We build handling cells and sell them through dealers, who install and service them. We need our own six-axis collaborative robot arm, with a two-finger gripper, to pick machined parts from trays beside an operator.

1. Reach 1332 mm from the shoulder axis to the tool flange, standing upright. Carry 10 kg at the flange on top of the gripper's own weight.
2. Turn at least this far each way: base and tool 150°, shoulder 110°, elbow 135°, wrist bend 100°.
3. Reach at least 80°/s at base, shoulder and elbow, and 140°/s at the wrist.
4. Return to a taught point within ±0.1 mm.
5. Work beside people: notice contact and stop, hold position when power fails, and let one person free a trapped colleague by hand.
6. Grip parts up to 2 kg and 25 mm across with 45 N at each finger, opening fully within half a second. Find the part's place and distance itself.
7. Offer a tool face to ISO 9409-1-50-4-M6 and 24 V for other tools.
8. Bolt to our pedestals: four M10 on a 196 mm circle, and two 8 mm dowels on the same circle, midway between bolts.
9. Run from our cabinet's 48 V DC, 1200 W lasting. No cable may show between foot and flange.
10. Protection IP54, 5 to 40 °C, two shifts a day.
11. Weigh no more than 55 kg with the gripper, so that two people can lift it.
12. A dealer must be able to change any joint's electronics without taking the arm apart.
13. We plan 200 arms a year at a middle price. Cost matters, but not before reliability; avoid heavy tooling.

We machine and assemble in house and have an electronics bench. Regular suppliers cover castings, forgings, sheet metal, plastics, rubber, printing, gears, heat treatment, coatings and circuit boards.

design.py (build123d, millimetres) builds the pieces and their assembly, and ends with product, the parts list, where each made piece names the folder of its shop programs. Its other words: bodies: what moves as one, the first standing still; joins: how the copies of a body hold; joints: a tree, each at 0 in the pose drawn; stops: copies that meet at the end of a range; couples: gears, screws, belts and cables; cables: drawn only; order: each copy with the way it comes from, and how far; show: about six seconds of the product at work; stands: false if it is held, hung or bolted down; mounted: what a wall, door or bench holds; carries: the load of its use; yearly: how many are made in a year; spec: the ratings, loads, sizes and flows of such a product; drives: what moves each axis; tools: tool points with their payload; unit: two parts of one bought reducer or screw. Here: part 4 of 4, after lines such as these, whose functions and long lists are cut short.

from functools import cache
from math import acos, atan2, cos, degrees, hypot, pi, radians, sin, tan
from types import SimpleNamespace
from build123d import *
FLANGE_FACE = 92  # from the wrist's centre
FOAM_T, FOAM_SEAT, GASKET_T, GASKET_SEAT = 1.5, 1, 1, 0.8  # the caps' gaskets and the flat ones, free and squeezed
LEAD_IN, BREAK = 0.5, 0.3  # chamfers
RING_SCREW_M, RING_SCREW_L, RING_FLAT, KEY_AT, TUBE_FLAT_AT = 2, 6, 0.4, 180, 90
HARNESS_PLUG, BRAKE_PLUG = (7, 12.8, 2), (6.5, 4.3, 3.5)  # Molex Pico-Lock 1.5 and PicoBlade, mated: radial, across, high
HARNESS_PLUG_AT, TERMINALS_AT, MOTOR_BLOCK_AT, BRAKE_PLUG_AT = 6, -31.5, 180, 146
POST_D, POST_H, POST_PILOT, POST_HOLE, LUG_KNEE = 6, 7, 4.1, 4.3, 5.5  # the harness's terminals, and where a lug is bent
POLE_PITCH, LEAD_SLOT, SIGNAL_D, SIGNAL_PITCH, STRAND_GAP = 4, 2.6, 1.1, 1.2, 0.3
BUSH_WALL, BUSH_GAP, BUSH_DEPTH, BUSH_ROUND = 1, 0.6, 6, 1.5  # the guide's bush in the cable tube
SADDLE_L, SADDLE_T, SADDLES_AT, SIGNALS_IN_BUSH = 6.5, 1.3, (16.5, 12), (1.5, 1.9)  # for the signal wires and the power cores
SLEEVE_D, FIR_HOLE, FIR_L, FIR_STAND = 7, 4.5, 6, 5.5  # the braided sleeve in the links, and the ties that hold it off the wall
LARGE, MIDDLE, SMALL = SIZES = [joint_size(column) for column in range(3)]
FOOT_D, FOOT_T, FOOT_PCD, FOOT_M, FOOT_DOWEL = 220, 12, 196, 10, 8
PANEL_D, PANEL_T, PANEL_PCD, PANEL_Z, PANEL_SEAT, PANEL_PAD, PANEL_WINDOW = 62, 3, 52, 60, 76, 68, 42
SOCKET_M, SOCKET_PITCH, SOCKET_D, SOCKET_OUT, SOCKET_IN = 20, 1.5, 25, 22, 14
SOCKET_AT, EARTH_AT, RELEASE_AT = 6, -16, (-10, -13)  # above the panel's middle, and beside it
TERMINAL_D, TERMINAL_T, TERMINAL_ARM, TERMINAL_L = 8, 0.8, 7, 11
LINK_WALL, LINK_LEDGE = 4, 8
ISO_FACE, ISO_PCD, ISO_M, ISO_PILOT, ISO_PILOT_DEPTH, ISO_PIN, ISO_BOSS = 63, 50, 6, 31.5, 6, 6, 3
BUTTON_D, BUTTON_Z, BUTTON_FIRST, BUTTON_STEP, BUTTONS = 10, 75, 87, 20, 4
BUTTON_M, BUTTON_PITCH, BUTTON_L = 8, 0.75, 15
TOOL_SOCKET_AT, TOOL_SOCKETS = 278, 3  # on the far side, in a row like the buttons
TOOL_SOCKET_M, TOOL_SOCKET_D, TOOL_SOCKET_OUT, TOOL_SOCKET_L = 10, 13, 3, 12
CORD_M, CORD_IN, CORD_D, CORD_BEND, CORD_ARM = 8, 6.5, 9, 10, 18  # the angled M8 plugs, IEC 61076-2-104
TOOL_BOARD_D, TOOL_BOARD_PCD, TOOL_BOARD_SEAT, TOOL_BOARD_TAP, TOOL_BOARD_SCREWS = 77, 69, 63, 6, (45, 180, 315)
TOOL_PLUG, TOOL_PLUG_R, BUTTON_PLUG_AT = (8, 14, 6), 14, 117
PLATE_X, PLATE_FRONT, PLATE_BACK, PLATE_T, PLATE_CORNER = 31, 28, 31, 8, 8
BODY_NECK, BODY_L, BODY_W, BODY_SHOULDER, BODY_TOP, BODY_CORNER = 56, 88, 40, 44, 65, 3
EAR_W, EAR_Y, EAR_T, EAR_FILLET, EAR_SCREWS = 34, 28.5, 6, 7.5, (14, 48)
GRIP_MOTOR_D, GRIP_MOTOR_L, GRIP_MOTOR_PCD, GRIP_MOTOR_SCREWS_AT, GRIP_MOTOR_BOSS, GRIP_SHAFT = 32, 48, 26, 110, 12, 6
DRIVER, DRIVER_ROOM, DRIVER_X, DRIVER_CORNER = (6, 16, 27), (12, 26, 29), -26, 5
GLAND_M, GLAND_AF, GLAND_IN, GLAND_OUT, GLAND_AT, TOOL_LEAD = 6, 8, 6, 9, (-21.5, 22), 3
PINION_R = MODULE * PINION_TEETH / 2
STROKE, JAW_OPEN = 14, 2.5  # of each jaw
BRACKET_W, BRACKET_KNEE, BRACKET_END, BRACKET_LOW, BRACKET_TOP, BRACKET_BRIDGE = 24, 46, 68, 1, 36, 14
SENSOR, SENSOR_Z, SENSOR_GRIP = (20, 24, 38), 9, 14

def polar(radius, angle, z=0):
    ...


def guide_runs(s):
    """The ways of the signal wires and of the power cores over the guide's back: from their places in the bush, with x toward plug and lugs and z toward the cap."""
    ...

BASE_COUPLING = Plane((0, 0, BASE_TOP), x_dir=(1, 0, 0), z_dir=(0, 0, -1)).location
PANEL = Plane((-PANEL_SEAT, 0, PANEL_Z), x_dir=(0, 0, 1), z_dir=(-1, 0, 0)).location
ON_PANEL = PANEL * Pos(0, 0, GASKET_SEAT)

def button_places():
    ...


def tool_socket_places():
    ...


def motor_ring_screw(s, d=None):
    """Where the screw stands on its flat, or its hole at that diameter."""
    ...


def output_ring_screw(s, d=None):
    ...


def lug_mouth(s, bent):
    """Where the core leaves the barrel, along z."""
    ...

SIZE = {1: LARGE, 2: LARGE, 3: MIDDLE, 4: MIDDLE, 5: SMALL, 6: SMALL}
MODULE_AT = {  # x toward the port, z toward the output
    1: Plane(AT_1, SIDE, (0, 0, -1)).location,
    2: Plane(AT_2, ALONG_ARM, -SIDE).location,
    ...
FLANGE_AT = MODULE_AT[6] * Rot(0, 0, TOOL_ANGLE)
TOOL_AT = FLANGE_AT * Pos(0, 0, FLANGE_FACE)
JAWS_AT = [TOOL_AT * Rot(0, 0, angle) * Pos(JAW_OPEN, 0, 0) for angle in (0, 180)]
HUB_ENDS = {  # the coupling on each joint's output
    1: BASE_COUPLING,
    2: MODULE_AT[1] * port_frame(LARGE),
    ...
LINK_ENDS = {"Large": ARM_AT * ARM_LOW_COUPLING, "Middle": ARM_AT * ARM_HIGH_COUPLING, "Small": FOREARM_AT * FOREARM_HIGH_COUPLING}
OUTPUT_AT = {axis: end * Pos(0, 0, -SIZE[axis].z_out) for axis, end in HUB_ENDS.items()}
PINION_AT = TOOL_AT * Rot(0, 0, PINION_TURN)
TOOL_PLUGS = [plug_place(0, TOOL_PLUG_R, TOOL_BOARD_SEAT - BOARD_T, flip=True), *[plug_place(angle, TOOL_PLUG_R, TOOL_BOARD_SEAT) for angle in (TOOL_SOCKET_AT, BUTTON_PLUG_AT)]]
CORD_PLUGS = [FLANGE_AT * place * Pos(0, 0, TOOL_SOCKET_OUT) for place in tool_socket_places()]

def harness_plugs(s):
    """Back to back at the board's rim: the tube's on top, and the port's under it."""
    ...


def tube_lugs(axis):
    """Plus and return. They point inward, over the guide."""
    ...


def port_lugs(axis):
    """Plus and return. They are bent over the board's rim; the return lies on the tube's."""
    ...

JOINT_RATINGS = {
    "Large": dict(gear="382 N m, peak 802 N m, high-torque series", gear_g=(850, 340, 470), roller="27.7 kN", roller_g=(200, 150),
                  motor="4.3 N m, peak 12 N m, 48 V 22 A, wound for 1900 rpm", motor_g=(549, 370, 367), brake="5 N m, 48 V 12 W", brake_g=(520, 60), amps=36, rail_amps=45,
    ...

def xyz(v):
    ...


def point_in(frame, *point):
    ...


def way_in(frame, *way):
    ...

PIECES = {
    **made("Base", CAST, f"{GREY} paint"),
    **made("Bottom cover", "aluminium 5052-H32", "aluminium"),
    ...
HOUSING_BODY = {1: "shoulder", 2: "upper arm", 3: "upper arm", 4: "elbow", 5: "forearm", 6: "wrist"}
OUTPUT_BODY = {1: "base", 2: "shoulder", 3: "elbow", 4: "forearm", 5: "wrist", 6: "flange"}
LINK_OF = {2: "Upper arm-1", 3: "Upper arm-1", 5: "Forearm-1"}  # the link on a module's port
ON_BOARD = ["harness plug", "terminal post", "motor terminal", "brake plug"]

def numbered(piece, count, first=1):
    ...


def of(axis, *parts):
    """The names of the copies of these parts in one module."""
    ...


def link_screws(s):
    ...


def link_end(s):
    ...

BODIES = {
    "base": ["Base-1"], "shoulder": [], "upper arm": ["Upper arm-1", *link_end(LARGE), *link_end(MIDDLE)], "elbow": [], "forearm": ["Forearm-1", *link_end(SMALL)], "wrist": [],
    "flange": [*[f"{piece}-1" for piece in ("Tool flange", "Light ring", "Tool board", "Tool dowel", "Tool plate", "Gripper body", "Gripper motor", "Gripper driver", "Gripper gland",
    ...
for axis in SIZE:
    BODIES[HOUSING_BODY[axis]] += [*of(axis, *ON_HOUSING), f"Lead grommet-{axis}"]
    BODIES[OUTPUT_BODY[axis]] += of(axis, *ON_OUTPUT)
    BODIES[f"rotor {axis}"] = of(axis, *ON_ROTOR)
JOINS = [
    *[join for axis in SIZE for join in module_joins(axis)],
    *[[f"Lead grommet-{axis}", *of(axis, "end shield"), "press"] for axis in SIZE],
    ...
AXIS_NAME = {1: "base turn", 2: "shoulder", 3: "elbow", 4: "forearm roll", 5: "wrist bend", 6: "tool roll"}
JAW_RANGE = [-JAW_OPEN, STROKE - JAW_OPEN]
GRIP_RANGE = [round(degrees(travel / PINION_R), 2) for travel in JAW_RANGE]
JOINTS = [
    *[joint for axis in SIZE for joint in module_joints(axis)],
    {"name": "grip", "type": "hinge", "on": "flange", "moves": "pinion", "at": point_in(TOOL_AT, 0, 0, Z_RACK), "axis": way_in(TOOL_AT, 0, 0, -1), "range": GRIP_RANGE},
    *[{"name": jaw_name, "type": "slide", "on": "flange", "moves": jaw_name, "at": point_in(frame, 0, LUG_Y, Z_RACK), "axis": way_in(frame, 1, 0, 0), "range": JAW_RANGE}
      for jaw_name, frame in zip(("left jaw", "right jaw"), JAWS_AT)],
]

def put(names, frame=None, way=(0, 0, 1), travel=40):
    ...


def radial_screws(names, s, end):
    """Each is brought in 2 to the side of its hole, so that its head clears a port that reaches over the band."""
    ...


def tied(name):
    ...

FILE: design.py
def module_steps(axis):
    """One joint module, built on the bench."""
    s, frame = SIZE[axis], MODULE_AT[axis]
    outer, inner, keys = of(axis, "motor bearing outer ring"), of(axis, "motor bearing inner ring"), of(axis, "key")
    top_plug, under_plug = of(axis, "harness plug")

    def front(*names):
        return put([n for name in names for n in (of(axis, name) or [name])], frame, (0, 0, 1), s.d + 60)

    def back(*names):
        return put([n for name in names for n in (of(axis, name) or [name])], frame, (0, 0, -1), s.d)

    def group(name, first, *steps):
        return {"group": f"{name} {axis}", "steps": [put(of(axis, first)), *steps]}

    def set_screw(name, place):
        return put(of(axis, name), frame * place, travel=s.output_ring_od / 2)

    # The pinned cup stands on a mandrel in the empty motor bore until the hub's screws have it. The cam goes in last, with its motor,
    # and both come out again from behind.
    return [
        group("rotor", "motor shaft", *[back(part) for part in ["rotor sleeve"] * s.has_sleeve + ["rotor"]], front(outer[0], inner[0]), back(outer[1], inner[1])),
        group("motor", "motor can", front("motor seal"), back("stator", "windings"), back(f"@rotor {axis}"), back("bearing shim"), back("end shield"),
              back(f"Lead grommet-{axis}"), put(keys, frame, polar(1, KEY_AT), 10), front("wave generator"), front("circlip")),
        group("cup", "cup ring", back("cable tube"), front("harness grommet"), front("flexspline"), front("inner plate"), front("torque pin")),
        group("ring", "bearing ring", front("hub seal")),
        group("hub", "output hub", front("hub dowel")),
        group("bridge", "heat bridge", back("gap pad")),
        group("board", "drive board", back(top_plug, *ON_BOARD[1:]), front(under_plug)),
        group("module", "housing", front("circular spline"), front(f"@cup {axis}"), front("gear case"), front("outer ring shim"), front("roller outer ring", "roller inner ring"),
              front("inner ring shim"), front(f"@ring {axis}"), front("case screw"), front("joint seal"), front(f"@hub {axis}"),
              front("harness anchor"), front("pressure ring"), front("hub screw"), tied(*of(axis, "anchor tie")),
              back(f"@motor {axis}"), back("tie screw"), back("brake", "brake disc"), back("brake screw"), back("tube bearing outer ring", "tube bearing inner ring"),
              back("motor magnet ring"), set_screw("motor ring screw", motor_ring_screw(s)), back(f"@bridge {axis}"), back("bridge screw"), back("board standoff"),
              back(f"@board {axis}"), back("cap post"), back("output magnet ring"), set_screw("output ring screw", output_ring_screw(s)),
              back("harness guide"), back("board screw"), back("cap gasket")),
    ]


def band_on(name):
    """It is sprung open and wrapped round once the screws are tight."""
    return {"put": [name], "in_place": "opened"}


def onto_hub(axis, group):
    """What has its spigot in a joint's hub; on axes 1 and 2 the module comes to the spigot."""
    return [put([group], HUB_ENDS[axis], (0, 0, -1 if axis < 3 else 1)), *radial_screws(of(axis, "coupling screw"), SIZE[axis], HUB_ENDS[axis]),
            band_on(*of(axis, "band"))]


def onto_link(s, group, way):
    return [put([group], LINK_ENDS[s.name], (0, 0, way)), *radial_screws(link_screws(s), s, LINK_ENDS[s.name]), band_on(link_end(s)[0])]


def wire_and_close(axis):
    """From the cap's side, once the harness is drawn in."""
    def behind(*parts):
        return [put(of(axis, part), MODULE_AT[axis], (0, 0, -1), 70) for part in parts if of(axis, part)]

    return [*behind("straight lug", "bent lug", "lug screw"), *map(tied, of(axis, "guide tie")), *behind("cap", "cap screw")]


def link_fittings(s):
    _, dowel, tie, *_ = link_end(s)
    return [put([dowel], LINK_ENDS[s.name]), {"put": [tie], "path": [xyz(Vector(way_in(LINK_ENDS[s.name], *way)) * far) for way, far in (((0, -1, 0), 2 * FIR_L), ((0, 0, 1), 40))]}]


def on_tool(names, way=(0, 0, 1), travel=80):
    return put(names, TOOL_AT, way, travel)


ORDER = [
    *[step for axis in SIZE for step in module_steps(axis)],
    {"group": "panel", "steps": [put(["Connector panel-1"]), put(["Base socket-1", "Release button-1", "Earth screw-1"], PANEL),
                                 *[put([name], PANEL, (0, 0, -1)) for name in ("Socket nut-1", "Earth terminal-1", "Earth nut-1")]]},
    {"group": "arm", "steps": [put(["Upper arm-1"]), *link_fittings(LARGE), *link_fittings(MIDDLE)]},
    {"group": "forearm", "steps": [put(["Forearm-1"]), *link_fittings(SMALL)]},
    {"group": "tool board", "steps": [put(["Tool board-1"]), on_tool(["Tool board plug-1"], (0, 0, -1)), on_tool(numbered("Tool board plug", 2, 2))]},
    {"group": "flange", "steps": [put(["Tool flange-1"]), on_tool(["Light ring-1"], (0, 0, -1)),
                                  *[put([name], FLANGE_AT * place) for name, place in zip(numbered("Button", BUTTONS), button_places())],
                                  *[put([name], FLANGE_AT * place) for name, place in zip(numbered("Tool socket", TOOL_SOCKETS), tool_socket_places())],
                                  on_tool(["@tool board"], (0, 0, -1)), on_tool(numbered("Tool board screw", 3), (0, 0, -1))]},
    {"group": "tool plate", "steps": [put(["Tool plate-1"]), on_tool(["Tool dowel-1"], (0, 0, -1))]},
    {"group": "gear motor", "steps": [put(["Gripper motor-1", "Gripper motor shaft-1"]), put(["Pinion key-1"], PINION_AT, (1, 0, 0))]},
    *[{"group": f"finger {k}", "steps": [put([f"Finger-{k}"]), put([f"Finger pad-{k}"], JAWS_AT[k - 1], (-1, 0, 0))]} for k in (1, 2)],
    {"group": "gripper", "steps": [
        put(["Gripper body-1"]), on_tool(["Gripper gland-1"], (0, -1, 0)), on_tool(["Gripper driver-1"], (0, 0, -1)), on_tool(["@gear motor"], (0, 0, -1)),
        on_tool(numbered("Gripper motor screw", 2)), on_tool(["Pinion-1"]), on_tool(numbered("Jaw", 2)), on_tool(["Gripper cover-1"]),
        on_tool(numbered("Cover screw", 2)), on_tool(["@finger 1", "@finger 2"]), on_tool(numbered("Finger screw", 4), travel=110),
        on_tool(["Camera-1", "Camera light-1"], (0, 1, 0)), on_tool(numbered("Camera screw", 2), (0, 1, 0)),
        on_tool(["Sensor bracket-1"], (1, 0, 0)), on_tool(["Distance sensor-1"], (1, 0, 0)), on_tool(numbered("Bracket screw", 2), (1, 0, 0))]},
    put(["Base-1"]),
    put(["Panel gasket-1"], PANEL),
    put(["@panel"], PANEL),
    put(numbered("Panel screw", 4), PANEL),
    *onto_hub(1, "@module 1"),
    put(["Bottom gasket-1"], BASE_COUPLING),
    put(["Bottom cover-1"], BASE_COUPLING),
    put(numbered("Bottom screw", 4), BASE_COUPLING),
    *onto_hub(2, "@module 2"),
    *onto_link(LARGE, "@arm", -1),
    *onto_link(MIDDLE, "@module 3", 1),
    *onto_hub(3, "@module 4"),
    *onto_hub(4, "@forearm"),
    *onto_link(SMALL, "@module 5", 1),
    *onto_hub(5, "@module 6"),
    *onto_hub(6, "@flange"),
    *[step for axis in SIZE for step in wire_and_close(axis)],
    on_tool(["@tool plate"]),
    on_tool(numbered("Plate screw", 4)),
    on_tool(["@gripper"]),
    on_tool(numbered("Gripper screw", 4)),
    on_tool(["Grease plug-1"], (0, 1, 0)),
    *[put([name], place) for name, place in zip(numbered("Cord plug", TOOL_SOCKETS), CORD_PLUGS)],
]

# ================================================================ cables
BEND = 3.4  # a bend's radius in diameters
THIN_LEAD, SOCKET_LEAD, GRIP_LEAD, EARTH_LEAD = 0.8, 1.8, 2.5, 2.2
PLUS, RETURN, SIGNAL = range(3)  # the lanes of the harness: two power cores, and five signal wires side by side
SIGNAL_COLOURS = ("orange", "yellow", "violet", "grey", "blue")  # logic, stop A, the bus's pair, stop B


def corner(body, frame, point, side=(0, 1, 0)):
    """A corner of a cable's way, and the direction in which the strands lie side by side there, if they do."""
    return body, (frame * Pos(point)).position, Vector(way_in(frame, *side)) if side else Vector()


def cable(corners, d, colour, offset=0):
    """One strand, straight from corner to corner and bent round each."""
    points = [point + side * offset for _, point, side in corners]
    ways = [(b - a).normalized() for a, b in zip(points, points[1:])]
    through = []
    for (body, _, _), point, before, after in zip(corners, points, ways[:1] + ways, ways + ways[-1:]):
        reach = BEND * d * tan(radians(before.get_angle(after)) / 2)
        stops = [(point - before * reach, before), (point + after * reach, after)] if reach > 0.5 else [(point, (before + after).normalized())]
        through += [[body, xyz(at), xyz(way)] for at, way in stops]
    return {"d": d, "finish": f"{colour} plastic", "through": through}


def pair(corners, d):
    return [cable(corners, d, colour, side * (d + STRAND_GAP) / 2) for colour, side in (("red", 1), ("black", -1))]


def signal_wires(corners, colours=SIGNAL_COLOURS):
    return [cable(corners, SIGNAL_D, colour, ((len(colours) - 1) / 2 - k) * SIGNAL_PITCH) for k, colour in enumerate(colours)]


def harness(s, way):
    """The motors' 48 V, its return and the signal wires; way gives the corners of each lane."""
    return [cable(way(PLUS), s.core, "red", s.strand_pitch / 2), cable(way(RETURN), s.core, "black", -s.strand_pitch / 2), *signal_wires(way(SIGNAL))]


def layer(s, lane):
    """In a tie the signal wires lie on the power cores: so far from the bundle's middle."""
    return {SIGNAL: s.core / 2, None: 0}.get(lane, -SIGNAL_PITCH / 2)


def out_of_plug(body, plug, *heights):
    """Straight out of a harness plug, and on to those heights above it."""
    mouth, turn, middle = HARNESS_PLUG[0] / 2, HARNESS_PLUG[0] / 2 + BEND * SIGNAL_D + BREAK, HARNESS_PLUG[2] / 2
    return [corner(body, plug, (x, 0, z)) for x, z in ((mouth, middle), (turn, middle), *[(turn, z) for z in heights])]


def tube_way(axis, lane):
    """From a board's lugs and plug over the guide, through its bush and the cable tube, and past the anchor's tie."""
    s, frame, body = SIZE[axis], MODULE_AT[axis], HOUSING_BODY[axis]
    run, height = frame * guide_runs(s)[lane != SIGNAL], SADDLE_T + s.core - (SIGNAL_D if lane == SIGNAL else s.core) / 2
    if lane == SIGNAL:
        start = out_of_plug(body, frame * harness_plugs(s)[0], s.z_board - s.z_guide + height)
    else:
        start = [corner(body, tube_lugs(axis)[lane], (s.lug_l, 0, s.z_board - s.z_guide + height - POST_H), None)]
    return [*start, *[corner(body, run, (0, 0, z)) for z in (height, -3 * BUSH_DEPTH)], *out_of_hub(axis, lane)]


def out_of_hub(axis, lane):
    s = SIZE[axis]
    return [corner(OUTPUT_BODY[axis], OUTPUT_AT[axis], (0, layer(s, lane), z), (1, 0, 0)) for z in (s.z_cup - 10, s.z_anchor, s.z_anchor + 3 * s.core)]


def port_way(axis, lane):
    """From a board's other lugs and plug past the flat of the end shield, to the tie in the link, or past the bulkhead toward the hub before."""
    s, frame, body = SIZE[axis], MODULE_AT[axis], HOUSING_BODY[axis]
    if lane == SIGNAL:
        start, angle = out_of_plug(body, frame * harness_plugs(s)[1]), HARNESS_PLUG_AT
    else:
        start, angle = [corner(body, port_lugs(axis)[lane] * lug_mouth(s, True), (0, 0, z), None) for z in (0, s.barrel_l)], -HARNESS_PLUG_AT
    radius = (s.shield_od / 2 + s.r - s.wall) / 2 - 1
    if axis in LINK_OF:
        return [*start, corner(body, frame, polar(radius, angle, FIR_STAND - s.spigot_bore / 2)), *through_link_tie(axis, lane)]
    return [*start, corner(body, frame, polar(radius, angle, s.z_can_end + 6)), corner(body, frame, polar(s.r + 1, angle, s.z_bulkhead - 2))]


def through_link_tie(axis, lane):
    s = SIZE[axis]
    middle = s.port + s.socket_depth + LINK_LEDGE / 2
    return [corner(HOUSING_BODY[axis], MODULE_AT[axis], (middle + x, 0, FIR_STAND - s.spigot_bore / 2 - layer(MIDDLE, lane))) for x in (-FIR_HOLE / 2 if lane is None else -5, 10)]


def module_leads(axis):
    """The leads of motor and brake loop round the board's rim to their terminals."""
    s, body = SIZE[axis], HOUSING_BODY[axis]

    def way(angle, y, *places):
        return [corner(body, MODULE_AT[axis] * Rot(0, 0, angle), (r, y, z)) for r, z in places]

    bend, start, top = BEND * s.lead, s.block_r + s.motor_block[0] / 2, s.z_board - s.motor_entry
    loop = start + bend + BREAK
    motor = [way(MOTOR_BLOCK_AT, k * s.motor_pitch, (start, top))
             + way(MOTOR_BLOCK_AT, k * POLE_PITCH, (loop, top), (loop, top + 1.6 * bend), (s.lead_r, s.z_shield - 0.6 * bend), (s.lead_r, s.z_winding)) for k in (-1, 0, 1)]
    loop, top, low = s.board_d / 2 + 2.5, s.z_board - BRAKE_PLUG[2] / 2, s.z_brake + 3
    brake = way(BRAKE_PLUG_AT, 0, (s.brake_plug_r + BRAKE_PLUG[0] / 2, top), (loop, top), (loop, low), (s.brake_d / 2, low))
    return [cable(lead, s.lead, colour) for lead, colour in zip(motor, ("red", "white", "black"))] + pair(brake, THIN_LEAD)


def button_leads(k):
    button, plug, across = FLANGE_AT * button_places()[k], FLANGE_AT * TOOL_PLUGS[2], (k - (BUTTONS - 1) / 2) * TOOL_PLUG[1] / BUTTONS
    return pair([*[corner("flange", button, (0, 0, -z), (0, -1, 0)) for z in (BUTTON_L, BUTTON_L + 9)],
                 *[corner("flange", plug, (0, across, z)) for z in (BUTTON_Z - TOOL_BOARD_SEAT, TOOL_PLUG[2])]], THIN_LEAD)


def socket_leads(k):
    socket, plug, across = FLANGE_AT * tool_socket_places()[k], FLANGE_AT * TOOL_PLUGS[1], (k - (TOOL_SOCKETS - 1) / 2) * TOOL_PLUG[1] / TOOL_SOCKETS
    return cable([*[corner("flange", socket, (0, 0, -z)) for z in (TOOL_SOCKET_L, TOOL_SOCKET_L + 12)],
                  *[corner("flange", plug, (0, across, z)) for z in (BUTTON_Z - TOOL_BOARD_SEAT + 1, TOOL_PLUG[2])]], SOCKET_LEAD, "grey")


def tool_cord(k, z, *points):
    """From a plug on the flange up to that level, and on behind the gripper."""
    rise = z + FLANGE_FACE - BUTTON_Z
    return cable([*[corner("flange", CORD_PLUGS[k], (x, 0, CORD_BEND)) for x in (CORD_ARM, rise)], *[corner("flange", TOOL_AT, (*point, z)) for point in points]], TOOL_LEAD, "black")


SOCKET_END, BUTTON_END, Z_CORD = PANEL_T - SOCKET_IN, PANEL_T - BUTTON_L, PLATE_T + EAR_T
CAMERA_CORD_X, SENSOR_CORD_X = (BODY_NECK / 2 + BRACKET_KNEE) / 2 - 3, BRACKET_END + SENSOR[0] / 2
FROM_SOCKET = [[corner("base", ON_PANEL, (SOCKET_AT + x, 0, z)) for z in (SOCKET_END, -PANEL_SEAT - GASKET_SEAT)] for x in (4, 4, 0)]  # for each lane
EARTH_WAY = [corner("base", ON_PANEL, point) for point in ((SOCKET_AT - 4, 3, SOCKET_END), (SOCKET_AT - 4, 3, -22), (EARTH_AT, TERMINAL_ARM, -22), (EARTH_AT, TERMINAL_ARM, -TERMINAL_L))]
RELEASE_WAY = [corner("base", ON_PANEL, point, (1, -1, 0)) for point in ((SOCKET_AT - 4, -4, SOCKET_END), (SOCKET_AT - 4, -4, -18), (*RELEASE_AT, -18), (*RELEASE_AT, BUTTON_END))]
TO_TOOL_BOARD = [corner("flange", FLANGE_AT * TOOL_PLUGS[0], (-TOOL_PLUG[0] / 2, 0, TOOL_PLUG[2] / 2))]
TO_GRIP_MOTOR = [corner("flange", TOOL_AT, (x, 0, Z_CORD)) for x in (DRIVER_X + DRIVER[0], -GRIP_MOTOR_D / 2)]

# Rails. The cabinet feeds four lines of 48 V through the base socket, with their return, earth and a CAN FD pair:
#   motors   22 A lasting and 45 A for seconds, behind a slow 30 A fuse and a contactor; the planner keeps the six axes' sum within that.
#            The chopper for braking energy sits on the arm's side of the contactor and holds the line under 52 V. Each middle board has
#            a 25 A fuse at its inlet and each small one 15 A. The cores are 4 mm2 to joint 2, 2.5 mm2 to joint 5 and 1.5 mm2 to joint 6.
#   logic    1.2 A, fused at 3 A, always on: 5 V and 3.3 V for each controller, its read heads and the bus, and the tool board.
#   stop A   0.1 A, fused at 1 A: the 12 V of all gate drivers is made from it.
#   stop B   1.1 A, fused at 2 A: it feeds all brake coils and enables the gate drivers.
# The stop button opens A, B and the contactor, each by two contacts. No motor can feed A or B, so either alone takes the torque away,
# and B lets the brakes fall whatever the controllers and their switches do. Logic stays on and watches the stop.
# The release button on the base joins logic to B but not to A: while it is held, the one axis picked at the pendant moves by hand, without drive power.
# The harness runs from board to board as single fine-stranded PTFE cores. The two power cores end in crimped ring lugs on the board's posts,
# cut so that each reaches only its own; the five signal wires end in a keyed, latching plug in which no two 48 V lines are neighbours.
# Lugs and plug pass a tube one by one. At each joint the harness is tied to the guide, which stands still with the board, and to the anchor,
# which turns with the hub, at mid travel and with 5 of slack: it twists only in the tube between them. In the links it lies in a braided
# sleeve, stretched clear of the wall from tie to tie.
# On each drive board three half bridges feed the motor by three leads with up to 36, 21 or 16 A at 25 kHz. Two shunts with biased amplifiers
# give the phase currents in both directions, and from them torque, contact force and the winding's heat; a thermistor watches the bridges.
# A low-side switch, which is read back, lifts the brake by two leads and then holds it at half voltage. The coil's clamp, a diode and a Zener
# diode, lies across the coil alone, so that no fault of another line can draw current through it. Two read heads, each for its ring's pole
# width, give the absolute angles of motor and output, to 18 bits or more. The servo cycle of 500 Hz takes about 40% of the bus.
# On every board a TVS array behind the harness's socket guards the bus; it stands off 54 V, which is more than any line carries.
# The tool board makes 24 V 1.5 A from the logic line, behind a 2 A fuse, so that the gripper keeps its part through a stop. The arm's bus ends
# there, and the board's controller passes messages on to a second bus for the tools; all transceivers stand 60 V. Each of the three sockets has
# 24 V, the tools' bus and one switched line with a current limit; gripper, camera and distance sensor have a cord each. The board also lights
# the ring, and reads each button by two leads.
CABLES = [
    *harness(LARGE, lambda lane: FROM_SOCKET[lane] + tube_way(1, lane)[::-1]),
    *harness(LARGE, lambda lane: port_way(1, lane) + tube_way(2, lane)[::-1]),
    *harness(MIDDLE, lambda lane: port_way(2, lane) + port_way(3, lane)[::-1]),
    *harness(MIDDLE, lambda lane: tube_way(3, lane) + port_way(4, lane)[::-1]),
    *harness(MIDDLE, lambda lane: tube_way(4, lane) + port_way(5, lane)[::-1]),
    *harness(SMALL, lambda lane: tube_way(5, lane) + port_way(6, lane)[::-1]),
    *signal_wires(tube_way(6, SIGNAL) + TO_TOOL_BOARD, ("orange", "black", "violet", "grey")),  # logic, its return and the bus
    cable(through_link_tie(2, None) + through_link_tie(3, None)[::-1], SLEEVE_D, "black"),  # the braided sleeves
    cable(out_of_hub(4, None)[-1:] + through_link_tie(5, None)[::-1], SLEEVE_D, "black"),
    cable(EARTH_WAY, EARTH_LEAD, "green"),
    *pair(RELEASE_WAY, THIN_LEAD),
    *[lead for axis in SIZE for lead in module_leads(axis)],
    *[lead for k in range(BUTTONS) for lead in button_leads(k)],
    *[socket_leads(k) for k in range(TOOL_SOCKETS)],
    tool_cord(0, GLAND_AT[1], (GLAND_AT[0], -BODY_W - 2), (GLAND_AT[0], -DRIVER[1] / 2)),
    tool_cord(1, Z_CORD, (CAMERA_CORD_X, -PLATE_BACK), (CAMERA_CORD_X, EAR_Y + 1)),
    tool_cord(2, Z_CORD, (SENSOR_CORD_X, -PLATE_BACK), (SENSOR_CORD_X, -SENSOR[1] / 2)),
    cable(TO_GRIP_MOTOR, GRIP_LEAD, "grey"),
]


product = {
    "name": "Six-axis collaborative robot arm with gripper",
    "yearly": 200,
    "pieces": PIECES,
    "bodies": BODIES,
    "joins": JOINS,
    "joints": JOINTS,
    "stops": [{"joint": name, "at": end, "between": [f"Jaw-{k}", "Gripper cover-1"]} for k, name in ((1, "left jaw"), (2, "right jaw")) for end in JAW_RANGE],
    "couples": [
        *[{"follows": f"motor {axis}", "drive": AXIS_NAME[axis], "ratio": -s.ratio, "between": of(axis, "wave generator", "flexspline"), "unit": True} for axis, s in SIZE.items()],
        *[{"follows": name, "drive": "grip", "ratio": round(radians(PINION_R), 5), "between": [f"Jaw-{k}", "Pinion-1"]} for k, name in ((1, "left jaw"), (2, "right jaw"))],
    ],
    "drives": [
        *[{"joint": AXIS_NAME[axis], "by": of(axis, "stator", "rotor"), **{word: JOINT_RATINGS[s.name][word] for word in ("rated", "peak", "speed")}, "brake": True}
          for axis, s in SIZE.items()],
        {"joint": "grip", "by": ["Gripper motor-1", "Gripper motor shaft-1"], "rated": 1.5, "peak": 2, "speed": 330, "brake": False},
    ],
    "tools": [{"on": "Tool flange-1", "at": point_in(TOOL_AT, 0, 0, 0), "payload_kg": 10}],
    "carries": [{"on": ["Tool flange-1"], "newtons": 100}],
    "cables": CABLES,
    "order": ORDER,
    "show": [
        {"move": {"base turn": 50, "shoulder": 5, "elbow": 5, "wrist bend": -145, "grip": GRIP_RANGE[1]}, "seconds": 2},
        {"move": {"shoulder": 22, "wrist bend": -135, "tool roll": 60}, "seconds": 0.7},
        {"move": {"grip": 15}, "seconds": 0.3},
        {"move": {"base turn": -20, "shoulder": -20, "elbow": 25, "forearm roll": 60, "wrist bend": -160, "tool roll": -40}, "seconds": 1.2},
        {"move": {"base turn": -100, "shoulder": 10, "elbow": -15, "forearm roll": 0, "wrist bend": -130, "tool roll": -120}, "seconds": 1.2},
        {"move": {"grip": GRIP_RANGE[1]}, "seconds": 0.3},
        {"move": {"base turn": 0, "shoulder": 0, "elbow": 0, "wrist bend": 0, "tool roll": 0, "grip": 0}, "seconds": 1.6},
    ],
    "stands": False,
    "mounted": ["Base-1"],
    "spec": {
        "grams": 42000,
        "volts": 48,
        "ip": 54,
        "watts": 1200,
        "work": [{"drive": "grip", "by": "motor", "out": "left jaw", "travel": STROKE, "newtons": 45, "rated": 1500}],  # for parts of 2 kg
        "mates": [["Tool flange-1", f"PCD {ISO_PCD}"], ["Base-1", f"PCD {FOOT_PCD}"]],
    },
}
